Hand-over after the visit to a maker of 2U rack servers

They need a hot-plug fan module: a 12 V fan in a carrier that a technician changes by hand while the server runs. Up to six stand side by side and push air from the drives through the processor heat sinks. Volume is 500,000 modules a year. It is a mid-priced product; cost counts, but so does every service call.

**It must**
- carry off 200 W at a 15 K air rise, against 250 Pa
- run non-stop for five years in air up to 45 °C
- draw 3 A at most, follow a 25 kHz speed signal (full speed without one) and return two pulses a turn
- keep its vibration from the drives
- come out with one hand, without tools, at 15 N a finger or less
- go in only the right way round, and stay latched in a 10 g knock
- weigh 160 g at most, with rigid plastics to UL 94 V-0

**It must fit**
- Fan: standard 60 mm square, 4.3 mm holes on a 50 mm square.
- Bay: 65.5 mm wide, 62 mm high, 52 mm between end rims, loaded from above. Side guides reach past these: 26.2 mm from the middle toward the inlet, 27.7 mm toward the outlet. The module stands on the floor.
- A sprung hook on each side wall, 20 mm wide, sloped on top, with a 15 mm finger gap through hook and wall. Its underside is 60.7 mm above the floor, its tip 26.3 mm from the centre line.
- A live header on the floor: four 0.64 mm square pins at 3 mm pitch along the airflow, 28.45 mm left of centre seen from the outlet, the row's middle 2 mm toward the inlet. From the outlet: 12 V, ground, speed, tacho. All tips are 5 mm up; the shroud stands 1.5 mm higher, with a 1 mm lead-in. It may sit 0.4 mm off either way.

Our shop has presses, lathes, grinding, die casting, plastic and rubber moulding, welding, winding and board assembly. Suppliers cover plating, bearings, magnets, springs, cable and fasteners.

The designer's answer:

**What the bay and the heat demand**

1. **Air.** Air at 45 °C weighs 1.11 kg/m³. 200 W / (1.11 kg/m³ × 1,005 J/kgK × 15 K) = 0.012 m³/s, so each module must move 12 l/s against 250 Pa.

2. **Knock.** I allow 135 g for the module. At 10 g that is 0.135 kg × 98 m/s² = 13.2 N, or 6.6 N on each hook.

3. **Fan depth: 38 mm.** The bay's end rims leave 52 mm along the air. Two end frames 5.2 mm thick, each 1.5 mm from the fan, use 13.4 mm. A 25 mm fan would free space, but 10 mm of vanes leaves 15 mm for a rotor whose magnet alone is 17 mm long.

**Moving the air**

4. **Five blades at 16,000 rpm.** The blades' leading edges advance about 70 mm a turn: 0.070 m × 267 turns/s = 18.7 m/s. Through the ring between hub and tip, π(28² − 16.3²) = 1,630 mm², that gives about 30 l/s free. I estimate 600 Pa at shut-off. The tips clear the duct by 0.5 mm at the throat and 0.7 mm where the inlet flare begins, because the bore is drafted.

5. **Nine guide vanes carry the motor base.** They turn swirl into pressure, which plain struts would not. With five blades and nine vanes, only one blade at a time lines up with a vane.

**A motor that always starts the right way**

6. **Single phase, four poles.** A three-phase motor runs more smoothly but needs three half-bridges and three winding ends. One winding needs a full bridge, two terminals and one Hall sensor. The price is torque ripple, which the mounting must absorb. A single-phase rotor can also park at a dead point, so the gap under each pole shoe tapers from about 0.7 to 0.3 mm and parks it past that point.

7. **Ball bearings, 693 size.** Sleeve bearings cost less, but five years is 43,800 h at 16,000 rpm. The two bearings sit in one brass tube, 19.2 mm apart between middles. A spring compressed from 6.5 to 3.2 mm at 1.02 N/mm preloads them with 3.4 N. The 2.99 mm shaft slides in the inner rings, so the spring reaches both. Air thrust, at most 600 Pa × π/4 × (0.057 m)² = 1.5 N, pulls the rotor toward the inlet; a clip on the shaft holds it.

8. **Steel yoke in a plastic impeller.** The 0.8 mm yoke closes the magnetic circuit and supports the magnet. The impeller presses onto it and is staked through five holes. A riveted brass bush gives the shaft 5.5 mm of grip, which a 0.8 mm floor cannot.

**Keeping vibration out of the cage**

9. **Eight silicone pins, no screws.** Screws with grommets would mean four million of each a year. Each pin is drawn through frame and flange until its 5 mm barb opens behind the 4.3 mm hole. A conical collar keeps the two apart. The fan's nearest hard neighbour is a rim round each pin, 0.5 mm away. The side plates are 0.8 mm away.

10. **Two end frames and two side plates.** A one-piece box would still need a loose end to let the fan in, and would force one plastic on stiff frames and springy latches. Separate pieces allow PC-ABS frames, polycarbonate plates and simple two-plate moulds. A bar across each plate end snaps 1.5 mm behind a frame's tab. A hand squeezing the frames closes the 0.5 mm gap at the rims, which leaves 1 mm of hold at each end, or 0.5 mm at the end toward which a plate has slid. Open ends would also put that hand at risk, because the rotor, whose tips run at 47 m/s, coasts on after the plug has parted. So a finger guard is moulded across each frame's opening: eight upright bars and two crossbars, 1.2 mm wide and 3.5 mm deep. The slots are at most 5.5 mm wide, and the blades run at least 10.7 mm behind the bars' outer edges; ISO 13857 asks for 10 mm behind a slot of up to 6 mm. A fingertip can still touch the hub's round nose, 6 mm behind those edges, but nothing there can strike it. At 12 l/s the air's dynamic pressure is ½ × 1.11 kg/m³ × (0.012 m³/s / 0.00163 m²)² = 30 Pa. I estimate that each guard takes 0.4 of it, which makes 24 Pa for both. The air test must be run with both in place.

**Letting go with finger and thumb**

11. **Latch arms moulded into the plates.** A hinged lever with pin and spring on each side would add three million pieces a year. Instead, two arms on each plate lean inward to a finger pad. The hook tip lies 2 mm over the pad's lips, 0.45 mm of that on a rounded edge. Squeezing both pads by 2 mm frees them, and the same pads lift the module. The hooks then slide along the arms' smooth backs.

12. **Stops.** A ridge on the duct stops the right pad after about 2.5 mm and the left after 3.7 mm. I estimate 43 and 41 MPa in the arms there, against a yield of about 60 MPa.

**Meeting a live header that is out of place**

13. **A floating plug.** Each contact beam gives only 0.10 mm, so a rigid plug 0.4 mm off would lift one beam from its pin. The plug hangs between two barbed prongs with 0.45 mm of play each way along the row and 0.5 mm across it. Its 0.6 mm nose chamfer and the shroud's 1 mm lead-in centre it.

14. **Staggered contacts.** The header pins are equal, so the contacts stand at three heights: ground makes first, 12 V 0.5 mm later, the signals 0.5 mm after that. The signals still wipe 1.6 mm. The driver's firmware, still to be written, must wait 0.1 s after it gets power and then bring the fan up to speed over 5 s, so that neighbours see no dip.

**Making 500,000 a year**

- Fan housing: PBT-GF30, moulded round the bearing tube. Two side slides form the outside, so it has no undercuts across their pull.
- Impeller: PBT-GF30. Five blades of 65° cover 325°, so none overlap and the mould opens straight.
- Frames and latch plates: two-plate moulds, with draft and openings along the pull.
- Plug housing: PA6, cored from both ends, with one slide for windows and grooves.
- Isolator pins: liquid silicone, parted along the axis.
- Bearing tube and bush: turned brass, each in one chucking so that its fits run true.
- Shaft: 420 stainless, grooved soft, then hardened and ground.
- Yoke: DC01 strip, pierced, drawn, reamed and plated.
- Contacts: phosphor bronze from a progressive die, gold plated.
- Spring: coiled stainless wire. Label: die-cut PET.
- Driver board: 1 mm FR4, a ring round the tube.
- Bought: bearings, wound stator, magnet ring, E-clip, leads. The listed suppliers don't cover the stator: a source must be agreed, or our presses and winding make it.

**Putting it together**

1. Mould the housing round the tube.
2. Crimp contacts to leads. Solder the leads to the board and the board to the stator; bond the stator on the tube, with the board over its locating peg.
3. Bond in both bearings.
4. Rivet the bush into the yoke. Press in shaft and magnet, press on the impeller, stake it. Balance with putty in grooves at nose and rim.
5. Add the spring, insert the rotor, fit the clip.
6. Load the firmware through the probe hole; stick on the label, which closes the bearing bore.
7. Draw four pins through each frame and flange; cut off their tails.
8. Snap contacts into the plug, the plug into the left plate, then both plates onto the frames.

**Against the brief**

| Target | Verdict |
|---|---|
| 200 W at 15 K, 250 Pa | To be tested; a straight line from 30 l/s to 600 Pa gives 360 Pa at 12 l/s, and the finger guards leave about 336 Pa of it |
| Five years, 45 °C | To be tested; bearing grease is the likely limit, and its life at 16,000 rpm and the bearings' own temperature must be worked out with their maker |
| 3 A at 12 V | Met at full speed: 29.4 W / 12 V = 2.45 A. Starting is to be tested: the 0.4 ohm winding alone would let 30 A through, so the driver, whose circuit isn't in the model yet, must limit the module's draw to 2.8 A, the charging of its capacitors included |
| Speed signal, two pulses | To be tested; firmware still to be written |
| Vibration | To be tested; the four leads also bridge the rubber. The pins' stiffness must be worked out, so that the fan's natural frequency on them lies well below the rotor's 267 turns a second |
| One hand, 15 N | Estimated 6 N right, 5 N left for the squeeze; the plug's pull and the module's weight must still be added; to be tested |
| One way round | Met: the outlet ears reach 27.5 mm, the inlet guides only 26.2 mm, and the end rims let the module shift by only 0.2 mm; upside down, its pads land on the header's shroud |
| 10 g knock | To be tested. The level lips creep inward about 0.07 mm/N: 6.6 N uses 0.46 of the 1.3 mm that the rounded edge and 0.25 mm of side play leave |
| 160 g | Met: 135 g |
| V-0 rigid plastics | To be checked: V-0 grades are chosen, also for the bought stator's insulator, but the ratings must hold at walls as thin as the plug's 0.6 mm |
| 60 mm fan pattern | Met: 60 mm square, 4.3 mm holes on a 50 mm square |
| Bay | Met: 65 wide in 65.5, 61 high in 62, 51.6 mm between the rims in 52, 53.5 mm over the ears in 53.9 |
| Header 0.4 mm off | To be tested: the plug floats 0.45 mm along the row and 0.5 mm across it, but the module's own play in the bay, 0.2 and 0.25 mm, can add to the 0.4 mm, and the module must then shift as it seats |
| Mid-priced | Not costed: pieces, moulds and assembly time at 500,000 a year must be priced before release |

Trade-offs I accept: the latch needs sprung hooks and would not hold in a rigid cage with windows. The plug prongs strain about 4% as they snap on (1.5 × 1.18 × 0.7 / 5.7²), so the plug is fitted once. Not accepted but still open: a hard knock toward the outlet can overcome the bearing preload; the spring, six coils of 0.4 mm wire with its ends, goes solid after 3.2 − 2.4 = 0.8 mm. The shaft's end is then only 0.1 mm from the label, so the tolerances along the shaft must still be added up, and the shaft shortened if they use up that gap.

design.py (build123d, millimetres) builds the pieces and their assembly, and ends with product, the parts list, where each made piece names the folder of its shop programs. Its other words: bodies: what moves as one, the first standing still; joins: how the copies of a body hold; joints: a tree, each at 0 in the pose drawn; stops: copies that meet at the end of a range; springs: their two ends; cables: drawn only; order: each copy with the way it comes from, and how far; show: about six seconds of the product at work; set: formed after fitting; part_of: the larger machine; limbs: a latch, tab or flap that bends as part of its piece; yearly: how many are made in a year; spec: the ratings, loads, sizes and flows of such a product; tools: tool points with their payload. Part 1 of 2:

FILE: design.py
"""Hot-plug server fan module: a 60 x 38 brushless fan, 12 V 2.45 A, on rubber pins in a latching carrier."""
import functools
import math

from build123d import *


DRAFT = 0.6  # long cores and slides; it leaves a slight ridge on the fan's top and bottom
WALL_DRAFT = 1
HUB_DRAFT = 0.8
SLOPE = math.tan(math.radians(DRAFT))

# Fan housing. Z runs from the outlet face to the inlet, Y is up.
FAN, FAN_DEPTH, FAN_CORNER = 60, 38, 4.5  # standard 60 mm fan
PITCH, PIN_HOLE = 50, 4.3  # standard 60 mm fan holes
FLANGE = 3.6
BORE_R, MOUTH_R, INLET_FLARE = 28.5, 32, 6.5
DUCT_OUTSIDE = [(32.6, 0), (32.6, 3), (32.3, 7), (30.5, 12), (30.5, 31), (32, 34.5), (33, FAN_DEPTH)]  # radius, z
RIDGE_R, RIDGE_ANGLE, RIDGE_ROUND = 32.4, 48, 3  # along the duct behind each finger pad, which it stops
BASE_R, BASE_ROUND = 16.3, 2
BASE_FLOOR, BASE_WALL = 2, 1.4
VANES, VANE_FIRST, VANE_DEPTH, VANE_T = 9, 30, 10, 1.3
VANE_CURVE = [(14, 7.5), (23.5, -12.5), (33, -26.5)]  # radius, angle
VANE_LEAN, VANE_CAMBER = 3, 7  # degrees over the vane's depth
VANE_ROOT_R, VANE_FOOT = 17.5, 0.7  # the mould's halves meet at a foot at each end of a vane
LABEL_D, LABEL_T, LABEL_RECESS_D, LABEL_RECESS = 22.5, 0.1, 25, 0.3
PROBE_D, PROBE_AT = 2.6, (-11, 1.3)  # reaches the board's programming pad
BOSS_D, BOSS_TOP = 16, 6.2  # moulded round the bearing tube
CLIP_ROOM_D, CLIP_ROOM_WALL = 18, 1.8  # takes the clip's applicator
PEG_R, PEG_ANGLE, PEG_D, PEG_HOLE = 12.2, 150, 1.4, 1.7  # sets the angle of board and stator
RIM_NOTCH_W, RIM_NOTCH_Y = 7, 1.8  # the leads leave the motor base here
LEAD_WINDOW_Y, LEAD_WINDOW_Z, LEAD_SLIT = (-13.2, -6.4), (1.4, 7), 1.2  # the leads leave the duct here
CHANNEL_X, CHANNEL_END, CHANNEL_ROUND = 29.4, 16, 0.6  # and run on in the duct's side, 0.8 clear of the latch plate

# Bearings and motor, at heights in the housing
SHAFT_D, SHAFT_Z, SHAFT_L, SHAFT_CHAMFER = 2.99, 1.2, 33.8, 0.3  # slides in the inner rings, so that the spring loads both bearings
BEARING_BORE, BEARING_D, BEARING_W, INNER_RING_D, OUTER_RING_BORE = 3, 8, 4, 4.4, 6.8  # bearing 693
BEARING_SEAT_D = 8.03  # the outer rings are bonded; a press would take the balls' play
GROOVE_D, GROOVE_W, CLIP_D, CLIP_T = 1.9, 0.55, 4.5, 0.5  # E-clip DIN 6799 1.9
TUBE_Z, TUBE_L, TUBE_D, TUBE_COLLAR_D, TUBE_BORE, TUBE_CHAMFER = 2.8, 23.2, 10, 11, 7, 0.2
ANCHOR_D, ANCHOR_Z, ANCHOR_T = 12.6, 3.9, 1.1  # the tube's knurled flange, buried in the boss
SPRING_D, SPRING_WIRE, SPRING_COILS, SPRING_FREE = 4.2, 0.4, 4, 6.5  # 3.4 N of preload; solid before hub or shaft touches anything
BOARD_Z, BOARD_T, BOARD_D, BOARD_HOLE = 7.3, 1, 28.6, 11.4
LEAD_PADS, LEAD_PAD_HOLE = [(11.4, 2.8 + 2.2 * k) for k in (1.5, 0.5, -0.5, -1.5)], 1  # tacho, PWM, ground, 12 V
TERMINAL_R, TERMINAL_ANGLES, TERMINAL_D, TERMINAL_HOLE, POST_D = 7.2, (180, 260), 0.7, 0.9, 2.2  # the winding's two ends
STATOR_Z, STATOR_L, STATOR_D, STATOR_BACK_D, POLES = 14, 12, 23.9, 13, 4
SHOE_SHIFT = 0.3  # the air gap narrows from 0.7 to 0.3 the way the rotor turns, which parks it past the dead point
HALL_ANGLE, HALL_LEAD = 135, 15  # the sensor stands ahead of a slot: it reads the parked rotor, and commutates early
TOOTH_W, SHOE_T, SLOT_W, COIL_T, COIL_SPAN, SKIRT_T = 3.4, 1.3, 2, 2.2, (6.7, 9.8), 0.6
ROTOR_Z, YOKE_D, YOKE_L, YOKE_T, YOKE_BEND = 11, 29.6, 19.5, 0.8, 2
BUSH_L, BUSH_FLANGE_D, BUSH_FLANGE_T, BUSH_D, BUSH_NECK_D = 5.8, 9, 2, 6, 4.8  # holds the shaft, which is pressed in flush
RIVET_D, RIVET_T, BUSH_PLAY, BUSH_CHAMFER = 7, 0.5, 0.02, 0.2  # the bush's shoulder, riveted over the yoke's floor
MAGNET_L, AIR_GAP, STATOR_BORE = 17, 0.5, 10.05  # the stator leaves room for glue
SHAFT_FIT, PLASTIC_FIT, MAGNET_FIT = 0.02, 0.05, 0.2  # interference on the diameter

# Impeller. Z runs from the hub's rim to its nose.
HUB_R, HUB_L, NOSE_ROUND, NOSE_T, HUB_BOSS_D, RIB_T = 16.3, 26, 4, 1.5, 10, 1
# Grooves for balancing putty: one in the nose, and one between hub and magnet, where the yoke stops short of the rim
PUTTY_R, PUTTY_W, PUTTY_DEPTH, YOKE_LIFT = 10.5, 1.4, 1.2, 1.5
STUD_AT, STUD_D, STUD_HOLE, STUD_PROUD, STAKE_D, STAKE_T = 7.5, 2, 2.2, 3, 4, 0.7  # staked in the yoke's floor
BLADES, BLADE_WRAP, BLADE_SWEEP, EDGE_DRAFT, TIP_GAP = 5, 65, 18, 2, 0.5
# Sections of a blade: height at the root and at the tip, and thickness along Z
BLADE_ROWS = [(1.5, 3, 1.4), (8, 8.5, 2.2), (13.3, 13.3, 2.2), (17.5, 17.3, 1.9), (20.5, 20.7, 1.2)]

# End frames. Z runs outward from the face toward the fan.
WIDTH, HEIGHT, FRAME_T, FRAME_CORNER, FRAME_ROUND = 65, 61, 5.2, 7, 0.9  # slides into the server's fan cage
FLOAT_GAP = 1.5  # between frame and fan
BUFFER_D, BUFFER_BORE, BUFFER_GAP = 8.6, 6.6, 0.5  # a rim round each pin stops a squeezed frame before a plate can unhook
WINDOW_X, WINDOW_TOP, WINDOW_BOTTOM, SEAT_BOSS_R = 28.8, 27, -28.2, 5.3
SEAT_D, SEAT_DEPTH, SEAT_WEB = 7.8, 1.6, 2
SEAT_HOLE = 5.2
CORING_D, CORING_AT = 3.4, (29.2, 19.2)  # hollows the wide corner over the lower plate
RAIL_T, TAB_T, TAB_ROUND, PLAY = 3.5, 5, 1.2, 0.2
GUARD_BARS, GUARD_PITCH, GUARD_W, GUARD_T, GUARD_TIES = 8, 6.6, 1.2, 3.5, 18.4  # slots of 5.5 at most keep fingers off the blades

# Isolator pins. Z runs inward from the head.
HEAD_D, WAIST_D, TIP_D, PIN_L = 6.6, 3, 3.4, 14.3
BARB_D = 5  # wide enough to catch behind the standard hole
PIN_COLLAR_D, PIN_PRELOAD = 6, 0.2  # a cone that is pulled through the frame, then presses it against the plates' bars
PULL_D, PULL_L = 2, 20  # the tail that the pin is pulled home by; it is then cut off at the ball

# Latch plates. X runs along the plate, Y is up from the fan's axis, Z points outward from the outer face.
PLATE_L, PLATE_T, PLATE_BOTTOM, PLATE_ROUND = 52, 1.7, -20, 0.4
RIGHT_TOP, LEFT_TOP = 19.5, 15
EAR_H, EAR_OUT, NOTCH_X, BAR_W, BAR_T = 10, 1.5, 19, 1.8, 1.9  # the ears stand out at the outlet end, which keys the module
BAR_LEAD = (1.1, 1.5)  # the ramp that takes a bar over its tab
GRIP_W, GRIP_SHIFT, ARM_W, ARM_ROOT_R, ARM_FOOT_R, ARM_KNEE, ARM_PIVOT = 20.5, 0.5, 2.6, 3, 1.5, 19.6, 2
ARM_OUTSIDE = [(ARM_KNEE, 0), (23.8, -2.8), (28.2, -7)]  # an arc through y, z
ARM_INSIDE = [(18.2, -PLATE_T), (23, -3.85), (27.2, -7.4)]  # the arms taper, which spreads their strain
RIBS_AT, RIB_R, RIB_H = (0.3, 0.5), 0.5, 0.2  # along the arms' inner sides, off the track of the cage's hook
PAD_Y, PAD_IN, PAD_T, PAD_W, PAD_ROUND, SCOOP_W, SCOOP = 28, 9.2, 2, 5, 0.45, 15.4, 2.2
LEDGE_W, LEDGE_DEPTH = 1.1, 0.2  # a step along the pad's back
STOP_L, STOP_H, STOP_T, STOP_IN = 8, 2, 1.6, 0.5  # a fin under the right pad stops its shorter arms sooner
RELIEF, RELIEF_SIZE, RELIEF_Y = 0.6, (34, 12), 12.3  # thins the right plate under its arms, so that it bends with them
# Degrees until each pad lands on the duct's ridge, 2.5 and 3.7 mm inward, at 43 and 41 MPa; its lips are free after 2 mm, under 6 and 5 N
SQUEEZE = {"right latch": 14, "left latch": 18}
LEAD_POCKET, LEAD_POCKET_SIZE, LEAD_POCKET_AT = 0.7, (19, 10), (8.7, -10)
PRONG_T, PRONG_H, PRONG_BARB, PRONG_LEAD, PRONG_ROOT = 1.1, 2.5, 1.2, 1.4, 3  # two prongs hold the plug

# Plug, for the server's own header: 0.64 square pins for 12 V, ground, PWM and tacho. Z runs up from its mouth.
# The header's shroud stands 1.5 above its pins and has a lead-in of 1; with the nose's chamfer it centres the plug from 1.6 off
WAYS, WAY_PITCH, PLUG_L, PLUG_W, PLUG_H, PLUG_FLOOR = 4, 3, 13, 4.7, 13, 1.2
PLUG_Y, PLUG_FLOAT, PLUG_LIFT, NOSE_LEAD, NOSE_H = 2, 0.5, 0.3, 0.6, 1.1
LUG_OUT, LUG_T, ROOM_PLAY, ENTRY, FUNNEL, FUNNEL_DEPTH = 1.7, 1, 0.3, 0.9, 1.6, 0.8
BACK_STEP = 1.2  # the back wall ends lower, so that the floating plug stays 0.5 clear of the duct
FLAP_H, FLAP_SLIT = 8.4, 0.9  # a springy wall with windows for the contacts' barbs
STAGGER = (0.5, 0, 1, 1)  # ground makes first, then 12 V, and the signals last

# Crimp contact: a channel with two spring beams. Y runs from their tips toward the lead, Z up from its back.
CONTACT_T, CONTACT_BEND, CONTACT_W, CONTACT_H, TROUGH_H = 0.3, 0.6, 2.1, 3, 1.7  # beams and trough have over 1.2 mm2 for the 2.45 A
BEAM_Z, BEAM_ROOT, THROAT_Y, THROAT, FLARE = 0.95, 4.8, 0.7, 0.4, 25
BOX_Y, CONTACT_BARB, PIN_LINE = (5.2, 6.8), 0.5, 2
CRIMPS = [(7.3, 8.7, 2, 1), (9.3, 10.3, 2.55, 1.8)]  # on the strands and on the insulation: from, to, height open and shut
LEAD_D, LEAD_PITCH, LEAD_COLOURS = 1.3, 1.6, ("yellow", "green", "black", "red")  # AWG 22, whose 0.35 mm2 are crimped to 0.30

AXIS_Z = HEIGHT / 2
FRAME_Y = FAN_DEPTH / 2 + FLOAT_GAP
YOKE_WALL_H = YOKE_L - YOKE_BEND - YOKE_T
YOKE_TOP = YOKE_LIFT + YOKE_L
BUSH_Z = ROTOR_Z + YOKE_TOP - YOKE_T - BUSH_FLANGE_T
SPIGOT_D = BUSH_D - BUSH_PLAY
RIVET_STOCK = RIVET_T * (RIVET_D ** 2 - BUSH_NECK_D ** 2) / (SPIGOT_D ** 2 - BUSH_NECK_D ** 2)
SPRING_Z = TUBE_Z + TUBE_L
SPRING_L = BUSH_Z - SPRING_Z
PLUG_X = -WIDTH / 2 + PLATE_T + PLUG_FLOAT + PLUG_W / 2
PLUG_GROOVE_Z = AXIS_Z + PLATE_BOTTOM - PRONG_H / 2 - PLUG_LIFT
PRONG_GAP = PLUG_L + 2 * PLUG_FLOAT
PRONG_CATCH = PLATE_T + PLUG_W + 2 * PLUG_FLOAT
CORNERS = [(x * PITCH / 2, y * PITCH / 2) for y in (1, -1) for x in (-1, 1)]
TERMINALS = [Vector(TERMINAL_R, 0).rotate(Axis.Z, angle) for angle in TERMINAL_ANGLES]
WAY_X = [(k - (WAYS - 1) / 2) * WAY_PITCH for k in range(WAYS)]
ROOM_W, ROOM_H = CONTACT_W + ROOM_PLAY, CONTACT_H + ROOM_PLAY
CONTACT_Z = [PLUG_FLOOR + PLAY + late for late in STAGGER]
ON_FLOOR = (Align.CENTER, Align.CENTER, Align.MIN)


def polar(radius, angle):
    return radius * math.cos(math.radians(angle)), radius * math.sin(math.radians(angle))


def revolved(*profile):
    """A solid of revolution about Z from (radius, z) points."""
    with BuildPart() as solid:
        with BuildSketch(Plane.XZ):
            Polygon(*profile, align=None)
        revolve()
    return solid.part


@functools.cache
def air_way():
    """The duct's bore: drafted both ways from the throat, its flared mouths cut square by the fan's sides."""
    flare_z = FAN_DEPTH - INLET_FLARE
    with BuildPart() as air:
        with BuildSketch(Plane.XY.offset(VANE_DEPTH)) as throat:
            Rectangle(2 * BORE_R + 0.2, 2 * BORE_R + 0.2)
        extrude(amount=FAN_DEPTH - VANE_DEPTH, taper=-DRAFT)
        extrude(throat.sketch, amount=-VANE_DEPTH, taper=-WALL_DRAFT)
        add(revolved((0, 0), (MOUTH_R, 0), (BORE_R, VANE_DEPTH), (BORE_R + SLOPE * (flare_z - VANE_DEPTH), flare_z),
                     (MOUTH_R, FAN_DEPTH), (0, FAN_DEPTH)), mode=Mode.INTERSECT)
    return air.part


def vane_wedge(face, back, back_draft):
    """What lies between a leaning face of a vane and a nearly upright back; both are set off from its middle line."""
    with BuildPart() as wedge:
        for z in (-1, VANE_DEPTH / 2, VANE_DEPTH + 1):
            lean = VANE_LEAN * z / VANE_DEPTH + VANE_CAMBER * (z / VANE_DEPTH) ** 2
            upright = back + z * math.tan(math.radians(back_draft))
            with BuildSketch(Plane.XY.offset(z)):
                with BuildLine():
                    a = ThreePointArc(*[polar(r, angle - lean + math.degrees(face / r)) for r, angle in VANE_CURVE])
                    b = ThreePointArc(*[polar(r, angle + math.degrees(upright / r)) for r, angle in VANE_CURVE])
                    Line(a @ 0, b @ 0)
                    Line(a @ 1, b @ 1)
                make_face()
        loft()
    return wedge.part


@functools.cache
def vane_hollow():
    """The hollow of a vane toward the inlet. It stops short of base and duct, which leaves a foot at each end."""
    inner, outer, run = VANE_ROOT_R, BORE_R - 0.5, SLOPE * VANE_DEPTH
    span = revolved((inner, 0), (outer, 0), (outer + run, VANE_DEPTH), (inner - run, VANE_DEPTH))
    return vane_wedge(VANE_T / 2, VANE_T / 2 + 2 * VANE_FOOT, 3) & span


@functools.cache
def motor_room():
    """The hollow of the motor base, with the notch for the leads."""
    deep = VANE_DEPTH - BASE_FLOOR
    with BuildPart() as room:
        with BuildSketch(Plane.XY.offset(BASE_FLOOR)):
            Circle(BASE_R - BASE_WALL - 0.1)
        extrude(amount=deep, taper=-WALL_DRAFT)
        fillet(room.edges().sort_by(Axis.Z)[0], BASE_WALL / 2)
        with BuildSketch(Plane.XY.offset(BASE_FLOOR)):
            with Locations((BASE_R - BASE_WALL, RIM_NOTCH_Y)):
                Rectangle(3 * BASE_WALL, RIM_NOTCH_W)
        extrude(amount=deep, taper=-WALL_DRAFT)
    return room.part


@functools.cache
def flanges():
    """Both flanges before they are trimmed; their inner faces are drafted for the two side slides."""
    half, thin = FAN / 2, FLANGE - SLOPE * FAN / 2
    with BuildPart() as plates:
        with BuildSketch(Plane.XZ):
            Polygon((-half, 0), (half, 0), (half, thin), (0, FLANGE), (-half, thin), align=None)
        extrude(amount=FAN, both=True)
        mirror(about=Plane.XY.offset(FAN_DEPTH / 2))
    return plates.part


def duct_ridge():
    """Its top is level but for the draft, so that the slide draws off it."""
    x, y = polar(RIDGE_R - RIDGE_ROUND, RIDGE_ANGLE)
    with BuildPart() as ridge:
        with BuildSketch(Plane.XY.offset(FLANGE / 2)):
            with Locations(Pos(x, y) * Rot(Z=-WALL_DRAFT) * Pos(-RIDGE_ROUND, -RIDGE_ROUND)):
                RectangleRounded(4 * RIDGE_ROUND, 4 * RIDGE_ROUND, RIDGE_ROUND)
        extrude(amount=FAN_DEPTH - FLANGE)
        mirror(about=Plane.YZ)
    return ridge.part


def tube_outside():
    """Foot, anchor flange, the collar that carries the stator, and the stator's neck."""
    r, anchor, collar, edge = TUBE_D / 2, ANCHOR_Z - TUBE_Z, STATOR_Z - TUBE_Z, TUBE_CHAMFER
    return revolved((0, 0), (r, 0), (r, anchor), (ANCHOR_D / 2, anchor), (ANCHOR_D / 2, anchor + ANCHOR_T), (TUBE_COLLAR_D / 2, anchor + ANCHOR_T),
                    (TUBE_COLLAR_D / 2, collar), (r, collar), (r, TUBE_L - edge), (r - edge, TUBE_L), (0, TUBE_L))


def make_fan_housing():
    half, fall = FAN / 2, SLOPE * FAN / 2
    (y0, y1), (z0, z1) = LEAD_WINDOW_Y, LEAD_WINDOW_Z
    with BuildPart() as vane:
        add(vane_wedge(-VANE_T / 2, VANE_T / 2 + VANE_FOOT, 1.5))
        add(revolved((0, 0), (MOUTH_R + 0.5, 0), (BORE_R + 0.5, VANE_DEPTH), (0, VANE_DEPTH)), mode=Mode.INTERSECT)
        add(vane_hollow(), mode=Mode.SUBTRACT)
    with BuildPart() as base:
        Cone(BASE_R - 0.1, BASE_R + 0.1, VANE_DEPTH, align=ON_FLOOR)
        fillet(base.edges().sort_by(Axis.Z)[0], BASE_ROUND)
    with BuildPart() as housing:
        add(flanges())
        add(revolved((0, 0), *DUCT_OUTSIDE, (0, FAN_DEPTH)))
        add(duct_ridge())
        add(air_way(), mode=Mode.SUBTRACT)
        # Motor base on its guide vanes
        add(base.part)
        with PolarLocations(0, VANES, VANE_FIRST):
            add(vane.part)
        add(motor_room(), mode=Mode.SUBTRACT)
        with BuildSketch() as outline:
            Polygon((half, half - fall), (0, half), (-half, half - fall), (-half, fall - half), (0, -half), (half, fall - half), align=None)
            fillet([v for v in outline.vertices() if abs(v.X) > 1], FAN_CORNER)
        extrude(amount=FAN_DEPTH, mode=Mode.INTERSECT)
        # Boss round the bearing tube, peg for the board, room for the clip, recess for the label
        with BuildSketch(Plane.XY.offset(BASE_FLOOR)):
            Circle(CLIP_ROOM_D / 2 + CLIP_ROOM_WALL)
        extrude(amount=TUBE_Z + CLIP_ROOM_WALL - BASE_FLOOR, taper=WALL_DRAFT)
        with BuildSketch(Plane.XY.offset(BASE_FLOOR)):
            Circle(BOSS_D / 2)
        extrude(amount=BOSS_TOP - BASE_FLOOR, taper=WALL_DRAFT)
        with Locations((0, 0, TUBE_Z)):
            add(tube_outside(), mode=Mode.SUBTRACT)
        with Locations((*polar(PEG_R, PEG_ANGLE), BASE_FLOOR)):
            Cone(PEG_D / 2 + 0.2, PEG_D / 2, BOARD_Z + BOARD_T - BASE_FLOOR, align=ON_FLOOR)
        Cylinder(CLIP_ROOM_D / 2, TUBE_Z, align=ON_FLOOR, mode=Mode.SUBTRACT)
        Cylinder(LABEL_RECESS_D / 2, LABEL_RECESS, align=ON_FLOOR, mode=Mode.SUBTRACT)
        with Locations(PROBE_AT):
            Cylinder(PROBE_D / 2, BOSS_TOP, align=ON_FLOOR, mode=Mode.SUBTRACT)
        with Locations(*CORNERS):
            Cylinder(PIN_HOLE / 2, FAN_DEPTH, align=ON_FLOOR, mode=Mode.SUBTRACT)
        # Window for the leads; they are laid in through the slit and stay behind the lip
        with BuildSketch(Plane.YZ.offset(BORE_R - 3)):
            Polygon((y0, z0), (y1 - LEAD_SLIT, z0), (y1 - LEAD_SLIT, -1), (y1, -1), (y1, z1), (y0, z1), align=None)
        window = extrude(amount=5, taper=-WALL_DRAFT, mode=Mode.PRIVATE)
        add(window - air_way(), mode=Mode.SUBTRACT)
        # They leave it over a rounded edge, into a channel
        with BuildSketch(Plane.XZ.offset(-y1)) as channel:
            Polygon((BORE_R, z1 - 1), (half + 1, z1 - 1), (half + 1, CHANNEL_END), (CHANNEL_X, CHANNEL_END), (CHANNEL_X, z1), (BORE_R, z1), align=None)
            fillet(channel.vertices().sort_by_distance((CHANNEL_X, z1))[0], CHANNEL_ROUND)
        extrude(amount=y1 - y0, dir=(0, -1, 0), mode=Mode.SUBTRACT)
    return housing.part

def blade_loft(low, high):
    """A loft through a blade's swept sections; low and high give the faces' z from its middle z and its thickness."""
    with BuildPart() as blade:
        for k, (root, tip, thick) in enumerate(BLADE_ROWS):
            share = k / (len(BLADE_ROWS) - 1)
            along = Vector(polar(1, BLADE_WRAP * share + BLADE_SWEEP))
            plane = Plane(polar(HUB_R - 2, BLADE_WRAP * share), along, along.cross(Vector(0, 0, 1)))
            with BuildSketch(Plane(plane.location * Rot(X=EDGE_DRAFT * (2 * share - 1)))):
                span = BORE_R - HUB_R + 4
                Polygon((0, low(root, thick)), (span, low(tip, thick)), (span, high(tip, thick)), (0, high(root, thick)), align=None)
        loft()
    return blade.part


@functools.cache
def under_blade():
    """What lies between a blade and the hub's rim; there the hub is drafted toward the rim."""
    return blade_loft(lambda z, t: -1, lambda z, t: z)


@functools.cache
def hub_room():
    """The hollow of the hub. Its draft is the taper of the yoke, which is pressed in."""
    bore, top, wall = (YOKE_D - PLASTIC_FIT) / 2, HUB_L - NOSE_T, YOKE_LIFT + YOKE_WALL_H
    with BuildPart() as room:
        Cone(bore + SLOPE * wall, bore - SLOPE * (top - wall), top, align=ON_FLOOR)
        fillet(room.edges().sort_by(Axis.Z)[-1], NOSE_ROUND - NOSE_T)
    return room.part

@functools.cache
def moulded_impeller():
    run = HUB_L * math.tan(math.radians(HUB_DRAFT))
    with BuildPart() as blade:
        add(under_blade())
        Cone(HUB_R + 0.1, HUB_R + 0.1 + run, HUB_L, align=ON_FLOOR, mode=Mode.INTERSECT)
        add(blade_loft(lambda z, t: z - t / 2, lambda z, t: z + t / 2))
        Cylinder(BORE_R - TIP_GAP, HUB_L, align=ON_FLOOR, mode=Mode.INTERSECT)
    with BuildPart() as impeller:
        Cone(HUB_R, HUB_R - run, HUB_L, align=ON_FLOOR)
        fillet(impeller.edges().sort_by(Axis.Z)[-1], NOSE_ROUND)
        with PolarLocations(0, BLADES):
            add(blade.part)
        add(hub_room(), mode=Mode.SUBTRACT)
        # Putty groove in the nose, over a bead that keeps the wall
        for z, width, mode in ((HUB_L - NOSE_T, PUTTY_W + 2 * RIB_T, Mode.ADD), (HUB_L, PUTTY_W, Mode.SUBTRACT)):
            with BuildSketch(Plane.XY.offset(z)):
                Circle(PUTTY_R + width / 2)
                Circle(PUTTY_R - width / 2, mode=Mode.SUBTRACT)
            extrude(amount=-PUTTY_DEPTH, mode=mode)
        # Boss and ribs are the yoke's stop; a stud stands on each rib
        with BuildSketch(Plane.XY.offset(HUB_L - NOSE_T)):
            Circle(HUB_BOSS_D / 2)
            with PolarLocations(0, BLADES):
                Rectangle(HUB_R - NOSE_ROUND - 1, RIB_T, align=(Align.MIN, Align.CENTER))
            Circle(HUB_BOSS_D / 2 - RIB_T, mode=Mode.SUBTRACT)
        extrude(amount=YOKE_TOP + NOSE_T - HUB_L, taper=WALL_DRAFT)
        with BuildSketch(Plane.XY.offset(HUB_L - NOSE_T)):
            with PolarLocations(STUD_AT, BLADES):
                Circle(STUD_D / 2 + SLOPE * (HUB_L - NOSE_T - YOKE_TOP))
        extrude(amount=YOKE_TOP - YOKE_T - STUD_PROUD + NOSE_T - HUB_L, taper=DRAFT)
    return impeller.part


def make_impeller():
    """The studs are melted down to heads inside the yoke."""
    hanging = (Align.CENTER, Align.CENTER, Align.MAX)
    with BuildPart() as impeller:
        add(moulded_impeller())
        with Locations((0, 0, YOKE_TOP - YOKE_T)), PolarLocations(STUD_AT, BLADES):
            Cylinder(STAKE_D / 2, STUD_PROUD, align=hanging, mode=Mode.SUBTRACT)
            Cylinder(STAKE_D / 2, STAKE_T, align=hanging)
    return impeller.part


def yoke_outside():
    """The drawn wall thickens toward its rim."""
    with BuildPart() as cup:
        Cone(YOKE_D / 2 + SLOPE * YOKE_WALL_H, YOKE_D / 2 - SLOPE * (YOKE_L - YOKE_WALL_H), YOKE_L, align=ON_FLOOR)
        fillet(cup.edges().sort_by(Axis.Z)[-1], YOKE_BEND + YOKE_T)
    return cup.part


def yoke_inside():
    with BuildPart() as cup:
        Cylinder(YOKE_D / 2 - YOKE_T, YOKE_L - YOKE_T, align=ON_FLOOR)
        fillet(cup.edges().sort_by(Axis.Z)[-1], YOKE_BEND)
    return cup.part


def make_yoke():
    with BuildPart() as yoke:
        add(yoke_outside())
        add(yoke_inside(), mode=Mode.SUBTRACT)
        Hole(BUSH_D / 2)
        with PolarLocations(STUD_AT, BLADES):
            Hole(STUD_HOLE / 2)
    return yoke.part


def turned_bush(head_d, head_t):
    """Flange under the yoke's floor, spigot through it, head over it. The shaft enters at the neck."""
    bore, floor, edge = (SHAFT_D - SHAFT_FIT) / 2, BUSH_FLANGE_T + YOKE_T, BUSH_CHAMFER
    return revolved((bore, 0), (BUSH_FLANGE_D / 2, 0), (BUSH_FLANGE_D / 2, BUSH_FLANGE_T), (SPIGOT_D / 2, BUSH_FLANGE_T),
                    (SPIGOT_D / 2, floor), (head_d / 2, floor), (head_d / 2, floor + head_t), (BUSH_NECK_D / 2, floor + head_t),
                    (BUSH_NECK_D / 2, BUSH_L), (bore + edge, BUSH_L), (bore, BUSH_L - edge))


def make_rotor_bush():
    return turned_bush(RIVET_D, RIVET_T)


def ring(outside, bore, height):
    with BuildPart() as part:
        with BuildSketch():
            Circle(outside / 2)
            Circle(bore / 2, mode=Mode.SUBTRACT)
        extrude(amount=height)
    return part.part


def make_magnet():
    """A strip curled into a ring; pressed in, it centres itself on the yoke. Its 50 uWb a pole load the yoke and the teeth to 1.4 T."""
    # As bought: the yoke closes the bore as much as the outside
    return ring(YOKE_D - 2 * YOKE_T + MAGNET_FIT, STATOR_D + 2 * AIR_GAP + MAGNET_FIT, MAGNET_L)


def make_shaft():
    with BuildPart() as shaft:
        Cylinder(SHAFT_D / 2, SHAFT_L, align=ON_FLOOR)
        chamfer(shaft.edges().filter_by(GeomType.CIRCLE), SHAFT_CHAMFER)
        with Locations((0, 0, TUBE_Z - SHAFT_Z - GROOVE_W)):
            add(ring(SHAFT_D + 1, GROOVE_D, GROOVE_W), mode=Mode.SUBTRACT)
    return shaft.part


def make_bearing_tube():
    """The housing is moulded round its foot and flange."""
    with BuildPart() as tube:
        add(tube_outside())
        Cylinder(TUBE_BORE / 2, TUBE_L, align=ON_FLOOR, mode=Mode.SUBTRACT)
        with Locations((0, 0, 0), (0, 0, TUBE_L - BEARING_W)):
            Cylinder(BEARING_SEAT_D / 2, BEARING_W, align=ON_FLOOR, mode=Mode.SUBTRACT)
        mouths = tube.edges().filter_by(GeomType.CIRCLE).group_by(Edge.radius)[1].sort_by(Axis.Z)
        chamfer([mouths[0], mouths[-1]], TUBE_CHAMFER)
    return tube.part


def make_bearing_outer_ring():
    with BuildPart() as outer:
        add(ring(BEARING_D, OUTER_RING_BORE, BEARING_W))
        with Locations((0, 0, 0.3)):
            add(ring(OUTER_RING_BORE, INNER_RING_D + 0.1, BEARING_W - 0.6))  # shields and balls
    return outer.part


def make_bearing_inner_ring():
    return ring(INNER_RING_D, BEARING_BORE, BEARING_W)


def make_preload_spring():
    """The room that its coils take when fitted."""
    return ring(SPRING_D, SPRING_D - 2 * SPRING_WIRE, SPRING_L)


def make_clip():
    with BuildPart() as clip:
        with BuildSketch():
            Circle(CLIP_D / 2)
            Circle(GROOVE_D / 2, mode=Mode.SUBTRACT)
            Rectangle(CLIP_D, 0.85 * GROOVE_D, align=(Align.MIN, Align.CENTER), mode=Mode.SUBTRACT)
        extrude(amount=CLIP_T)
    return clip.part


def make_stator():
    """Laminated core with four coils in series; the insulator's skirt and the two terminal pins stand on the board."""
    drop, slot = STATOR_Z - BOARD_Z - BOARD_T, HALL_ANGLE + HALL_LEAD
    tooth = slot - 180 / POLES
    with BuildPart() as coil:
        with BuildSketch(Plane.YZ.offset(COIL_SPAN[0])):
            with Locations((0, STATOR_L / 2)):
                RectangleRounded(TOOTH_W + 2 * COIL_T, STATOR_L + 2 * COIL_T, COIL_T)
        extrude(amount=COIL_SPAN[1] - COIL_SPAN[0])
    with BuildSketch() as shoe:
        with Locations((0, SHOE_SHIFT)):
            Circle(STATOR_D / 2)
        Rectangle(STATOR_D, STATOR_D, rotation=-180 / POLES, align=Align.MIN, mode=Mode.INTERSECT)
    with BuildPart() as stator:
        with BuildSketch():
            with PolarLocations(0, POLES, tooth):
                add(shoe.sketch)
            Circle(STATOR_D / 2 - SHOE_T, mode=Mode.SUBTRACT)
            with PolarLocations(STATOR_D / 2, POLES, slot):
                Rectangle(4 * SHOE_T, SLOT_W, mode=Mode.SUBTRACT)
            with PolarLocations(0, POLES, tooth):
                Rectangle((STATOR_D - SHOE_T) / 2, TOOTH_W, align=(Align.MIN, Align.CENTER))
            Circle(STATOR_BACK_D / 2)
            Circle(STATOR_BORE / 2, mode=Mode.SUBTRACT)
        extrude(amount=STATOR_L)
        with PolarLocations(0, POLES, tooth):
            add(coil.part)
        with BuildSketch():
            Circle(BOARD_HOLE / 2 + SKIRT_T)
            with Locations(*TERMINALS):
                Circle(POST_D / 2)
            Circle(BOARD_HOLE / 2, mode=Mode.SUBTRACT)
        extrude(amount=-drop)
        with BuildSketch(Plane.XY.offset(-drop)):
            with Locations(*TERMINALS):
                Circle(TERMINAL_D / 2)
        extrude(amount=-BOARD_T - 0.6)
    return stator.part


def make_driver_board():
    with BuildPart() as board:
        add(ring(BOARD_D, BOARD_HOLE, BOARD_T))
        with Locations(*TERMINALS):
            Hole(TERMINAL_HOLE / 2)
        with Locations(*LEAD_PADS):
            Hole(LEAD_PAD_HOLE / 2)
        with Locations(polar(PEG_R, PEG_ANGLE)):
            Hole(PEG_HOLE / 2)
    return board.part


def make_label():
    with BuildPart() as label:
        Cylinder(LABEL_D / 2, LABEL_T, align=ON_FLOOR)
    return label.part


def end_frame(left_top, right_top):
    """Each side is notched for a latch plate, whose bar lies on the rail and snaps behind the tab."""
    pin, edge = PITCH / 2, WIDTH / 2
    sides = ((-1, left_top), (1, right_top))
    with BuildPart() as frame:
        with BuildSketch():
            RectangleRounded(WIDTH, HEIGHT, FRAME_CORNER)
        extrude(amount=FRAME_T, taper=WALL_DRAFT)
        fillet(frame.edges().group_by(Axis.Z)[-1], FRAME_ROUND)
        with BuildSketch():
            with BuildLine():
                for side, top in sides:
                    inner, ledge = side * (pin - SEAT_BOSS_R), PLATE_BOTTOM - 2 * PLAY
                    upper, lower = (side * pin, pin - SEAT_BOSS_R), (side * (pin - 2), SEAT_BOSS_R - pin - 0.6)
                    Polyline((0, WINDOW_TOP), (inner, WINDOW_TOP), (inner, pin))
                    RadiusArc((inner, pin), upper, -side * SEAT_BOSS_R)
                    Polyline(upper, (side * WINDOW_X, min(top, 17.5) - 1), (side * WINDOW_X, ledge), (lower[0], ledge))
                    RadiusArc((lower[0], ledge), (inner, -pin), -side * SEAT_BOSS_R)
                    Polyline((inner, -pin), (inner, WINDOW_BOTTOM), (0, WINDOW_BOTTOM))
            make_face()
        extrude(amount=FRAME_T, dir=(0, 0, 1), taper=-WALL_DRAFT, mode=Mode.SUBTRACT)
        # Finger guard: upright bars from rim to rim, tied by two crossbars that leave the rails free
        with BuildSketch():
            with Locations((0, (WINDOW_TOP + WINDOW_BOTTOM) / 2)), GridLocations(GUARD_PITCH, 0, GUARD_BARS, 1):
                Rectangle(GUARD_W, WINDOW_TOP - WINDOW_BOTTOM + 2)
        extrude(amount=GUARD_T, taper=WALL_DRAFT)
        with BuildSketch():
            with GridLocations(0, GUARD_TIES, 1, 2):
                Rectangle((GUARD_BARS - 1) * GUARD_PITCH, GUARD_W)
        extrude(amount=GUARD_T, taper=WALL_DRAFT)
        for side, top in sides:
            middle, high = (top + PLATE_BOTTOM) / 2, top - PLATE_BOTTOM
            with BuildSketch():
                with Locations((side * edge, middle)):
                    Rectangle(2 * (PLATE_T + PLAY / 2), high + 2 * PLAY)
            extrude(amount=FRAME_T, taper=-WALL_DRAFT, mode=Mode.SUBTRACT)
            with Locations((side * edge, middle, RAIL_T)):
                Box(2 * (PLATE_T + BAR_T + PLAY), high + 3 * PLAY, FRAME_T, align=ON_FLOOR, mode=Mode.SUBTRACT)
            with BuildPart() as tab:
                with BuildSketch():
                    with Locations((side * (edge - PLATE_T / 2), middle)):
                        Rectangle(PLATE_T, high - 2 * EAR_H - 2 * PLAY)
                extrude(amount=TAB_T, taper=WALL_DRAFT)
                fillet(tab.edges().group_by(Axis.Z)[-1].sort_by(Axis.X, reverse=side < 0)[-1], TAB_ROUND)
                with Locations((side * (edge - PLATE_T), middle)):
                    Box(1, high - 2 * EAR_H - 4 * PLAY, RAIL_T, align=ON_FLOOR)
        for diameter, depth in ((SEAT_D, SEAT_DEPTH), (SEAT_HOLE, SEAT_DEPTH + SEAT_WEB)):
            with BuildSketch(Plane.XY.offset(FRAME_T - depth)):
                with Locations(*CORNERS):
                    Circle(diameter / 2)
            extrude(amount=depth, taper=-WALL_DRAFT, mode=Mode.SUBTRACT)
        with Locations(*CORNERS):  # room for the pins' collars
            Cylinder(BUFFER_BORE / 2, FRAME_T - SEAT_DEPTH - SEAT_WEB, align=ON_FLOOR, mode=Mode.SUBTRACT)
        with Locations(*[(x, y, BUFFER_GAP - FLOAT_GAP) for x, y in CORNERS]):
            add(ring(BUFFER_D, BUFFER_BORE, FLOAT_GAP - BUFFER_GAP))
        with Locations((math.copysign(CORING_AT[0], left_top - right_top), CORING_AT[1])):
            Cone(CORING_D / 2, CORING_D / 2 - 0.2, RAIL_T, align=ON_FLOOR, mode=Mode.SUBTRACT)
    return frame.part


def make_outlet_frame():
    return end_frame(LEFT_TOP, RIGHT_TOP)


def make_inlet_frame():
    return end_frame(RIGHT_TOP, LEFT_TOP)


def make_isolator_pin():
    """Head and collar hold the frame; collar and barb hold the fan's flange."""
    seat, neck, collar, flange = SEAT_HOLE / 2, PIN_HOLE / 2, SEAT_DEPTH + SEAT_WEB, FRAME_T + FLOAT_GAP
    barb, ball = flange + FLANGE - SLOPE * (PITCH - BARB_D) / 2, PIN_L - math.sqrt(TIP_D ** 2 - PULL_D ** 2) / 2
    with BuildPart() as pin:
        add(revolved((0, 0), (HEAD_D / 2, 0), (HEAD_D / 2, SEAT_DEPTH), (seat, SEAT_DEPTH), (seat, collar),
                     (PIN_COLLAR_D / 2, collar), (seat, flange + PIN_PRELOAD), (neck, flange + PIN_PRELOAD),
                     (neck, barb), (BARB_D / 2, barb), (BARB_D / 2, barb + 0.5), (WAIST_D / 2, barb + 1.8), (WAIST_D / 2, ball), (0, ball)))
        fillet(pin.edges().filter_by(GeomType.CIRCLE).sort_by(Axis.Z)[0], 0.3)
        with Locations((0, 0, ball)):
            Sphere(TIP_D / 2)
        split(bisect_by=Plane.XY.offset(PIN_L), keep=Keep.BOTTOM)
    return pin.part


def arm_root(top):
    """Where the arms part; a web stiffens the longer ones of the lower plate."""
    return (top + RIGHT_TOP) / 2


def finger_grip(top):
    """Two springy arms that lean inward to a finger pad; each ends in a heel under its back."""
    # A sprung hook of the cage lies 2 mm on the pad's two lips; as the module is lifted, it slides down the arms' smooth backs
    back, lean = -PAD_IN, PAD_W * math.tan(math.radians(WALL_DRAFT))
    front = back + PAD_W
    with BuildPart() as pad:
        with BuildSketch(Plane.XZ.offset(-PAD_Y - PAD_T)) as plan:
            with BuildLine():
                Polyline((-SCOOP_W / 2, front), (lean - GRIP_W / 2, front), (-GRIP_W / 2, back),
                         (GRIP_W / 2, back), (GRIP_W / 2 - lean, front), (SCOOP_W / 2, front))
                ThreePointArc((-SCOOP_W / 2, front), (0, front - SCOOP), (SCOOP_W / 2, front))
            make_face()
            fillet(plan.vertices(), 1.5 * PAD_ROUND)
        extrude(amount=PAD_T, dir=(0, -1, 0))
        draft(pad.faces().filter_by(Axis.Y), Plane.XY.offset(back), WALL_DRAFT)
        fillet([edge for face in pad.faces().sort_by(SortBy.AREA)[-2:] for edge in face.edges()], PAD_ROUND)
        with Locations((0, PAD_Y + PAD_T - LEDGE_DEPTH, back + LEDGE_W)):
            Box(2 * GRIP_W, PAD_T, PAD_W, align=(Align.CENTER, Align.MIN, Align.MAX), mode=Mode.SUBTRACT)
    with BuildPart() as grip:
        with BuildSketch(Plane.YZ) as arm:
            with BuildLine():
                outside, inside = ThreePointArc(*ARM_OUTSIDE), ThreePointArc(*ARM_INSIDE)
                Polyline(outside @ 1, (PAD_Y + PAD_T / 2, back + 1), (PAD_Y + PAD_T / 2, back), (ARM_INSIDE[-1][0], back), inside @ 1)
                Polyline(inside @ 0, (LEFT_TOP - 2, -PLATE_T), (LEFT_TOP - 2, 0), outside @ 0)
            make_face()
            fillet(arm.vertices().sort_by_distance((ARM_INSIDE[-1][0], back))[0], PAD_ROUND)
        extrude(amount=GRIP_W / 2 + ARM_FOOT_R, both=True)
        with BuildSketch() as sides:
            with Locations((0, top)), GridLocations(2 * GRIP_W - 0.2, 0, 2, 1):
                Rectangle(GRIP_W, HEIGHT, align=(Align.CENTER, Align.MIN))
            fillet(sides.vertices(), ARM_FOOT_R)
        with BuildSketch() as opening:
            with Locations((0, arm_root(top))):
                Rectangle(GRIP_W - 2 * ARM_W, HEIGHT, align=(Align.CENTER, Align.MIN))
            fillet(opening.vertices(), ARM_ROOT_R)
        extrude(amount=2 * back, mode=Mode.SUBTRACT)
        for at in RIBS_AT:
            rib = Plane.YZ.from_local_coords(outside @ at)
            with Locations(*[rib + (side * (GRIP_W / 2 - ARM_W + RIB_R - RIB_H), 0, -RIB_R) for side in (-1, 1)]):
                Cylinder(RIB_R, 2 * RIB_R, align=(Align.CENTER, Align.CENTER, Align.MAX))
        add(pad.part)
    return grip.part


def latch_plate(top, outlet):
    """Its four ears run in the cage; the bar across one end is hooked behind a frame's tab, and the other bar snaps over its tab."""
    middle, high = (top + PLATE_BOTTOM) / 2, top - PLATE_BOTTOM
    with BuildPart() as plate:
        with BuildSketch():
            with Locations((outlet * EAR_OUT / 2, middle)):
                Rectangle(PLATE_L + EAR_OUT, high)
            with Locations((0, middle)), GridLocations(4 * NOTCH_X, 0, 2, 1):
                Rectangle(2 * NOTCH_X, high - 2 * EAR_H, mode=Mode.SUBTRACT)
        extrude(amount=-PLATE_T)
        ear_corners = [edge for edge in plate.edges().filter_by(Axis.Z) if abs(edge.center().X) > NOTCH_X + 1]
        fillet([*plate.edges().group_by(Axis.Z)[-1], *ear_corners], PLATE_ROUND)
        for side in (-1, 1):
            rail, tip = FRAME_Y + RAIL_T, -PLATE_T - BAR_T
            bar = [(rail, -PLATE_T), (rail, tip + BAR_LEAD[1]), (rail + BAR_LEAD[0], tip), (rail + BAR_W, tip), (rail + BAR_W, -PLATE_T)]
            with BuildSketch(Plane.XZ.offset(-top)):
                Polygon(*[(side * x, z) for x, z in bar], align=None)
            extrude(amount=high, dir=(0, -1, 0))
        with Locations((outlet * GRIP_SHIFT, 0)):
            add(finger_grip(top))
    return plate.part


def plate_relief():
    with BuildPart() as relief:
        with BuildSketch(Plane.XY.offset(-PLATE_T)):
            with Locations((0, RELIEF_Y)):
                RectangleRounded(*RELIEF_SIZE, 2)
        extrude(amount=RELIEF, taper=45)
    return relief.part


def make_right_latch_plate():
    with BuildPart() as plate:
        add(latch_plate(RIGHT_TOP, -1))
        add(plate_relief(), mode=Mode.SUBTRACT)
        with BuildSketch(Plane.YZ.offset(-GRIP_SHIFT)) as stop:
            with Locations((PAD_Y - STOP_H, -PAD_IN - STOP_IN)):
                Rectangle(STOP_H + PAD_T / 2, STOP_T, align=Align.MIN)
            fillet(stop.vertices().group_by(Axis.X)[0], PAD_ROUND)
        extrude(amount=STOP_L / 2, both=True)
    return plate.part

def make_left_latch_plate():
    """It also carries the plug, which floats between two barbed prongs under its lower edge."""
    inner, catch, tip = PRONG_GAP / 2, -PRONG_CATCH, -PRONG_CATCH - PRONG_LEAD
    run = SLOPE * PRONG_CATCH
    with BuildPart() as prongs:
        with BuildSketch(Plane.XZ.offset(-PLATE_BOTTOM)):
            Polygon((inner + run, -PLATE_T), (inner, catch), (inner - PRONG_BARB, catch), (inner - PRONG_BARB, catch - 0.3), (inner + 0.3, tip),
                    (inner + PRONG_T, tip), (inner + PRONG_T + 2 * run, -PLATE_T), align=None)
        extrude(amount=PRONG_H, dir=(0, -1, 0))
        with BuildSketch(Plane.XY.offset(-PLATE_T)):
            with Locations((0, PLATE_BOTTOM - PRONG_H / 2)):
                Rectangle(2 * PRONG_GAP, PRONG_H)
        extrude(amount=tip, taper=DRAFT, mode=Mode.INTERSECT)
        with Locations((inner + run, PLATE_BOTTOM - PRONG_H, -PLATE_T)):
            Box(PRONG_ROOT, 2 * PRONG_H, PLATE_T, align=Align.MIN)
        mirror(about=Plane.YZ)
    with BuildPart() as plate:
        add(latch_plate(LEFT_TOP, 1))
        with Locations((-PLUG_Y, 0)):
            add(prongs.part)
        with Locations((*LEAD_POCKET_AT, -PLATE_T)):
            Box(*LEAD_POCKET_SIZE, 2 * LEAD_POCKET, mode=Mode.SUBTRACT)
    return plate.part

@functools.cache
def contact_rooms():
    """Each contact stands on a ledge, past which its beams reach down. A slit frees the wall that catches the barbs."""
    with BuildPart() as rooms:
        for x, z in zip(WAY_X, CONTACT_Z):
            with BuildPart() as room:
                with BuildSketch(Plane.XY.offset(PLUG_H)):
                    with Locations((x, 0)):
                        Rectangle(ROOM_W, ROOM_H)
                extrude(amount=PLUG_FLOOR - PLUG_H, taper=DRAFT)
                with BuildSketch(Plane.XY.offset(z + BOX_Y[0])):
                    with Locations((x, BEAM_Z - PLAY - CONTACT_H / 2)):
                        Rectangle(WAY_PITCH, ROOM_H, align=(Align.CENTER, Align.MAX))
                extrude(amount=-PLUG_H, taper=-DRAFT, mode=Mode.SUBTRACT)
        with BuildSketch(Plane.XY.offset(PLUG_H)):
            with Locations((0, (ROOM_H - FLAP_SLIT) / 2)):
                Rectangle(2 * PLUG_L, FLAP_SLIT)
        extrude(amount=-FLAP_H, taper=DRAFT)
        with Locations((0, PLAY - ROOM_H / 2, PLUG_H)):
            Box(2 * PLUG_L, PLUG_W, BACK_STEP, align=(Align.CENTER, Align.MAX, Align.MAX))
    return rooms.part


@functools.cache
def plug_side_cuts():
    """The windows for the contacts' barbs, and a groove at each end for the plate's prongs."""
    with BuildPart() as cuts:
        with BuildSketch(Plane.XZ.offset(-PLUG_W / 2)):
            with Locations(*[(x, z + BOX_Y[1] + PLAY / 2) for x, z in zip(WAY_X, CONTACT_Z)]):
                Rectangle(CONTACT_W + PLAY, BOX_Y[1] - BOX_Y[0] + PLAY / 2, align=(Align.CENTER, Align.MAX))
        extrude(amount=PLUG_W / 2 - BEAM_Z)
        with BuildSketch(Plane.XZ.offset(-PLUG_W / 2)):
            with Locations((0, PLUG_GROOVE_Z)), GridLocations(PLUG_L + 2 * LUG_OUT + 1, 0, 2, 1):
                Rectangle(2 * LUG_OUT + 1, PRONG_H + PLAY)
        extrude(amount=PLUG_W, taper=DRAFT)
    return cuts.part


def make_plug_housing():
    lugs_z, run = PLUG_GROOVE_Z - (PRONG_H + PLAY) / 2 - LUG_T, 2 * SLOPE * (PLUG_H - NOSE_H)
    with BuildPart() as funnel:
        for z, size in ((0, FUNNEL), (FUNNEL_DEPTH, ENTRY), (PLUG_FLOOR, ENTRY)):
            with BuildSketch(Plane.XY.offset(z)):
                Rectangle(size, size)
        loft(ruled=True)
    with BuildPart() as plug:
        for z, less in ((0, run + 2 * NOSE_LEAD), (NOSE_H, run), (PLUG_H, 0)):
            with BuildSketch(Plane.XY.offset(z)):
                Rectangle(PLUG_L - less, PLUG_W - less)
        loft(ruled=True)
        with BuildSketch(Plane.XY.offset(PLUG_H)):
            Rectangle(PLUG_L + 2 * LUG_OUT, PLUG_W)
        extrude(amount=lugs_z - PLUG_H, taper=DRAFT)
        add([contact_rooms(), plug_side_cuts()], mode=Mode.SUBTRACT)
        with Locations(*[(x, PIN_LINE - CONTACT_H / 2) for x in WAY_X]):
            add(funnel.part, mode=Mode.SUBTRACT)
    return plug.part


def contact_side():
    """The upper edge of the channel's walls as stamped, (y, z): box and barb, then the open wings of both crimps."""
    edge = [(BOX_Y[0], CONTACT_H), (BOX_Y[1] - 0.3, CONTACT_H + CONTACT_BARB), (BOX_Y[1], CONTACT_H + CONTACT_BARB), (BOX_Y[1], TROUGH_H)]
    for start, end, high, _ in CRIMPS:
        edge += [(start, TROUGH_H), (start, high), (end, high), (end, TROUGH_H)]
    return edge[:-1]


def beam_line():
    """The inner face of a beam, (x, y): out of the box, in to the throat, and flared at the tip."""
    wall = CONTACT_W / 2 - CONTACT_T
    return [(wall, BOX_Y[0]), (wall, BEAM_ROOT), (THROAT / 2, THROAT_Y), (THROAT / 2 + THROAT_Y * math.tan(math.radians(FLARE)), 0)]


def stamped_contact():
    with BuildPart() as contact:
        with BuildSketch(Plane.XZ):
            RectangleRounded(CONTACT_W, 2 * CONTACT_H, CONTACT_BEND + CONTACT_T, align=(Align.CENTER, Align.MIN))
            with Locations((0, CONTACT_T)):
                RectangleRounded(CONTACT_W - 2 * CONTACT_T, 2 * CONTACT_H, CONTACT_BEND, align=(Align.CENTER, Align.MIN), mode=Mode.SUBTRACT)
        extrude(amount=-CRIMPS[-1][1])
        with BuildSketch(Plane.YZ):
            Polygon((BOX_Y[0], 0), *contact_side(), (CRIMPS[-1][1], 0), align=None)
        extrude(amount=CONTACT_W, both=True, mode=Mode.INTERSECT)
        with BuildSketch(Plane.XY.offset(BEAM_Z)) as beam:
            Polygon(*beam_line(), *[(x + CONTACT_T, y) for x, y in reversed(beam_line())], align=None)
            fillet(beam.vertices().group_by(Axis.Y)[1], CONTACT_BEND)
            mirror(about=Plane.YZ)
        extrude(amount=CONTACT_H - BEAM_Z, dir=(0, 0, 1))
    return contact.part


def make_contact():
    """Both pairs of wings are crimped shut on the lead; the first pair's tips curl down into the strands."""
    with BuildPart() as contact:
        add(stamped_contact())
        for start, end, high, shut in CRIMPS:
            tips = high - shut - CONTACT_W / 2 + 2 * CONTACT_T
            with Locations((0, start, shut)):
                Box(CONTACT_W, end - start, CONTACT_H, align=(Align.CENTER, Align.MIN, Align.MIN), mode=Mode.SUBTRACT)
                Box(CONTACT_W, end - start, CONTACT_T, align=(Align.CENTER, Align.MIN, Align.MAX))
                Box(2 * CONTACT_T, end - start, tips, align=(Align.CENTER, Align.MIN, Align.MAX))
    return contact.part


FAN_PLACE = Plane((0, -FAN_DEPTH / 2, AXIS_Z), (-1, 0, 0), (0, 1, 0)).location
OUTLET = Plane((0, -FRAME_Y, AXIS_Z), (1, 0, 0), (0, -1, 0)).location
INLET = Plane((0, FRAME_Y, AXIS_Z), (-1, 0, 0), (0, 1, 0)).location
RIGHT = Plane((WIDTH / 2, 0, AXIS_Z), (0, 1, 0), (1, 0, 0)).location
LEFT = Plane((-WIDTH / 2, 0, AXIS_Z), (0, -1, 0), (-1, 0, 0)).location
PLUG = Location((PLUG_X, PLUG_Y, PLUG_LIFT), (0, 0, 90))


def on_axis(z):
    return FAN_PLACE * Location((0, 0, z))


def lead(k):
    """From its pad on the board, along a vane, through the duct's wall, along its channel and down into its contact."""
    step, outside, way_z = k * LEAD_PITCH, CHANNEL_X + LEAD_D / 2 + 0.1, FAN_DEPTH / 2 + PLUG_Y + WAY_X[-1 - k]
    window, crimp = LEAD_WINDOW_Y[1] - 1 - step, PLUG_LIFT + CONTACT_Z[-1 - k] + CRIMPS[0][0] - AXIS_Z
    crimp_x = (CRIMPS[-1][-1] - CONTACT_H) / 2 - PLUG_X
    way = [((*LEAD_PADS[k], BOARD_Z), (-0.2, 0.6 * (k - 2), -1)),
           ((BASE_R, RIM_NOTCH_Y + 2.2 - 0.9 * step, 3), (1, -0.2 - 0.1 * k, -0.3)),
           ((VANE_CURVE[1][0] - 1, -1.6 - 1.25 * step, 2), (1, -1, 0.1)),
           ((BORE_R - 0.5, window + 0.3, sum(LEAD_WINDOW_Z) / 2), (1, -0.3, 0.9)),
           ((outside, window, LEAD_WINDOW_Z[1] + 1), (0, 0, 1)),
           ((outside - 0.7, window - 2.8 + 0.7 * k, way_z - 5), (-0.2, -0.5, 1)),
           ((crimp_x, PLUG_LIFT + PLUG_H - AXIS_Z, way_z), (-0.2, -1, 0)),
           ((crimp_x, crimp, way_z), (0, -1, 0))]
    fan = Plane(FAN_PLACE)
    return {"d": LEAD_D, "finish": f"{LEAD_COLOURS[k]} plastic",
            "through": [["carrier", fan.from_local_coords(at), fan.from_local_coords(along) - fan.origin] for at, along in way]}


if __name__ == "__main__":
    pin, contact, outer_ring, inner_ring = make_isolator_pin(), make_contact(), make_bearing_outer_ring(), make_bearing_inner_ring()
    bearing_seats = [on_axis(TUBE_Z), on_axis(SPRING_Z - BEARING_W)]
    assembly = Compound(children=[
        FAN_PLACE * make_fan_housing(),  # Fan housing-1
        on_axis(TUBE_Z) * make_bearing_tube(),  # Bearing tube-1
        on_axis(STATOR_Z) * make_stator(),  # Stator-1
        on_axis(BOARD_Z) * make_driver_board(),  # Driver board-1
        *[seat * outer_ring for seat in bearing_seats],  # Bearing outer ring
        *[seat * inner_ring for seat in bearing_seats],  # Bearing inner ring
        on_axis(ROTOR_Z) * make_impeller(),  # Impeller-1
        on_axis(ROTOR_Z + YOKE_LIFT) * make_yoke(),  # Yoke-1
        on_axis(BUSH_Z) * make_rotor_bush(),  # Rotor bush-1
        on_axis(ROTOR_Z) * make_magnet(),  # Magnet-1
        on_axis(SHAFT_Z) * make_shaft(),  # Shaft-1
        on_axis(SPRING_Z) * make_preload_spring(),  # Preload spring-1
        on_axis(TUBE_Z - GROOVE_W) * make_clip(),  # Clip-1
        on_axis(LABEL_RECESS - LABEL_T) * make_label(),  # Label-1
        OUTLET * make_outlet_frame(),  # Outlet frame-1
        INLET * make_inlet_frame(),  # Inlet frame-1
        *[end * Location((x, y, FRAME_T), (180, 0, 0)) * pin for end in (OUTLET, INLET) for x, y in CORNERS],  # Isolator pin
        RIGHT * make_right_latch_plate(),  # Right latch plate-1
        LEFT * make_left_latch_plate(),  # Left latch plate-1
        PLUG * make_plug_housing(),  # Plug housing-1
        *[PLUG * Location((x, -CONTACT_H / 2, z), (-90, 0, 180)) * contact for x, z in zip(WAY_X, CONTACT_Z)],  # Contact
    ])

BEARING = "ball bearing 693ZZ, 3 x 8 x 4"
FRAMES, PLATES = ["Outlet frame-1", "Inlet frame-1"], ["Right latch plate-1", "Left latch plate-1"]
PINS, CONTACTS = [f"Isolator pin-{k + 1}" for k in range(8)], [f"Contact-{k + 1}" for k in range(WAYS)]
FROM_INLET, FROM_OUTLET = {"from": [0, 1, 0], "travel": 45}, {"from": [0, -1, 0], "travel": 25}
product = {
    "name": "Hot-plug server fan module, 60 mm",
    "yearly": 500000,
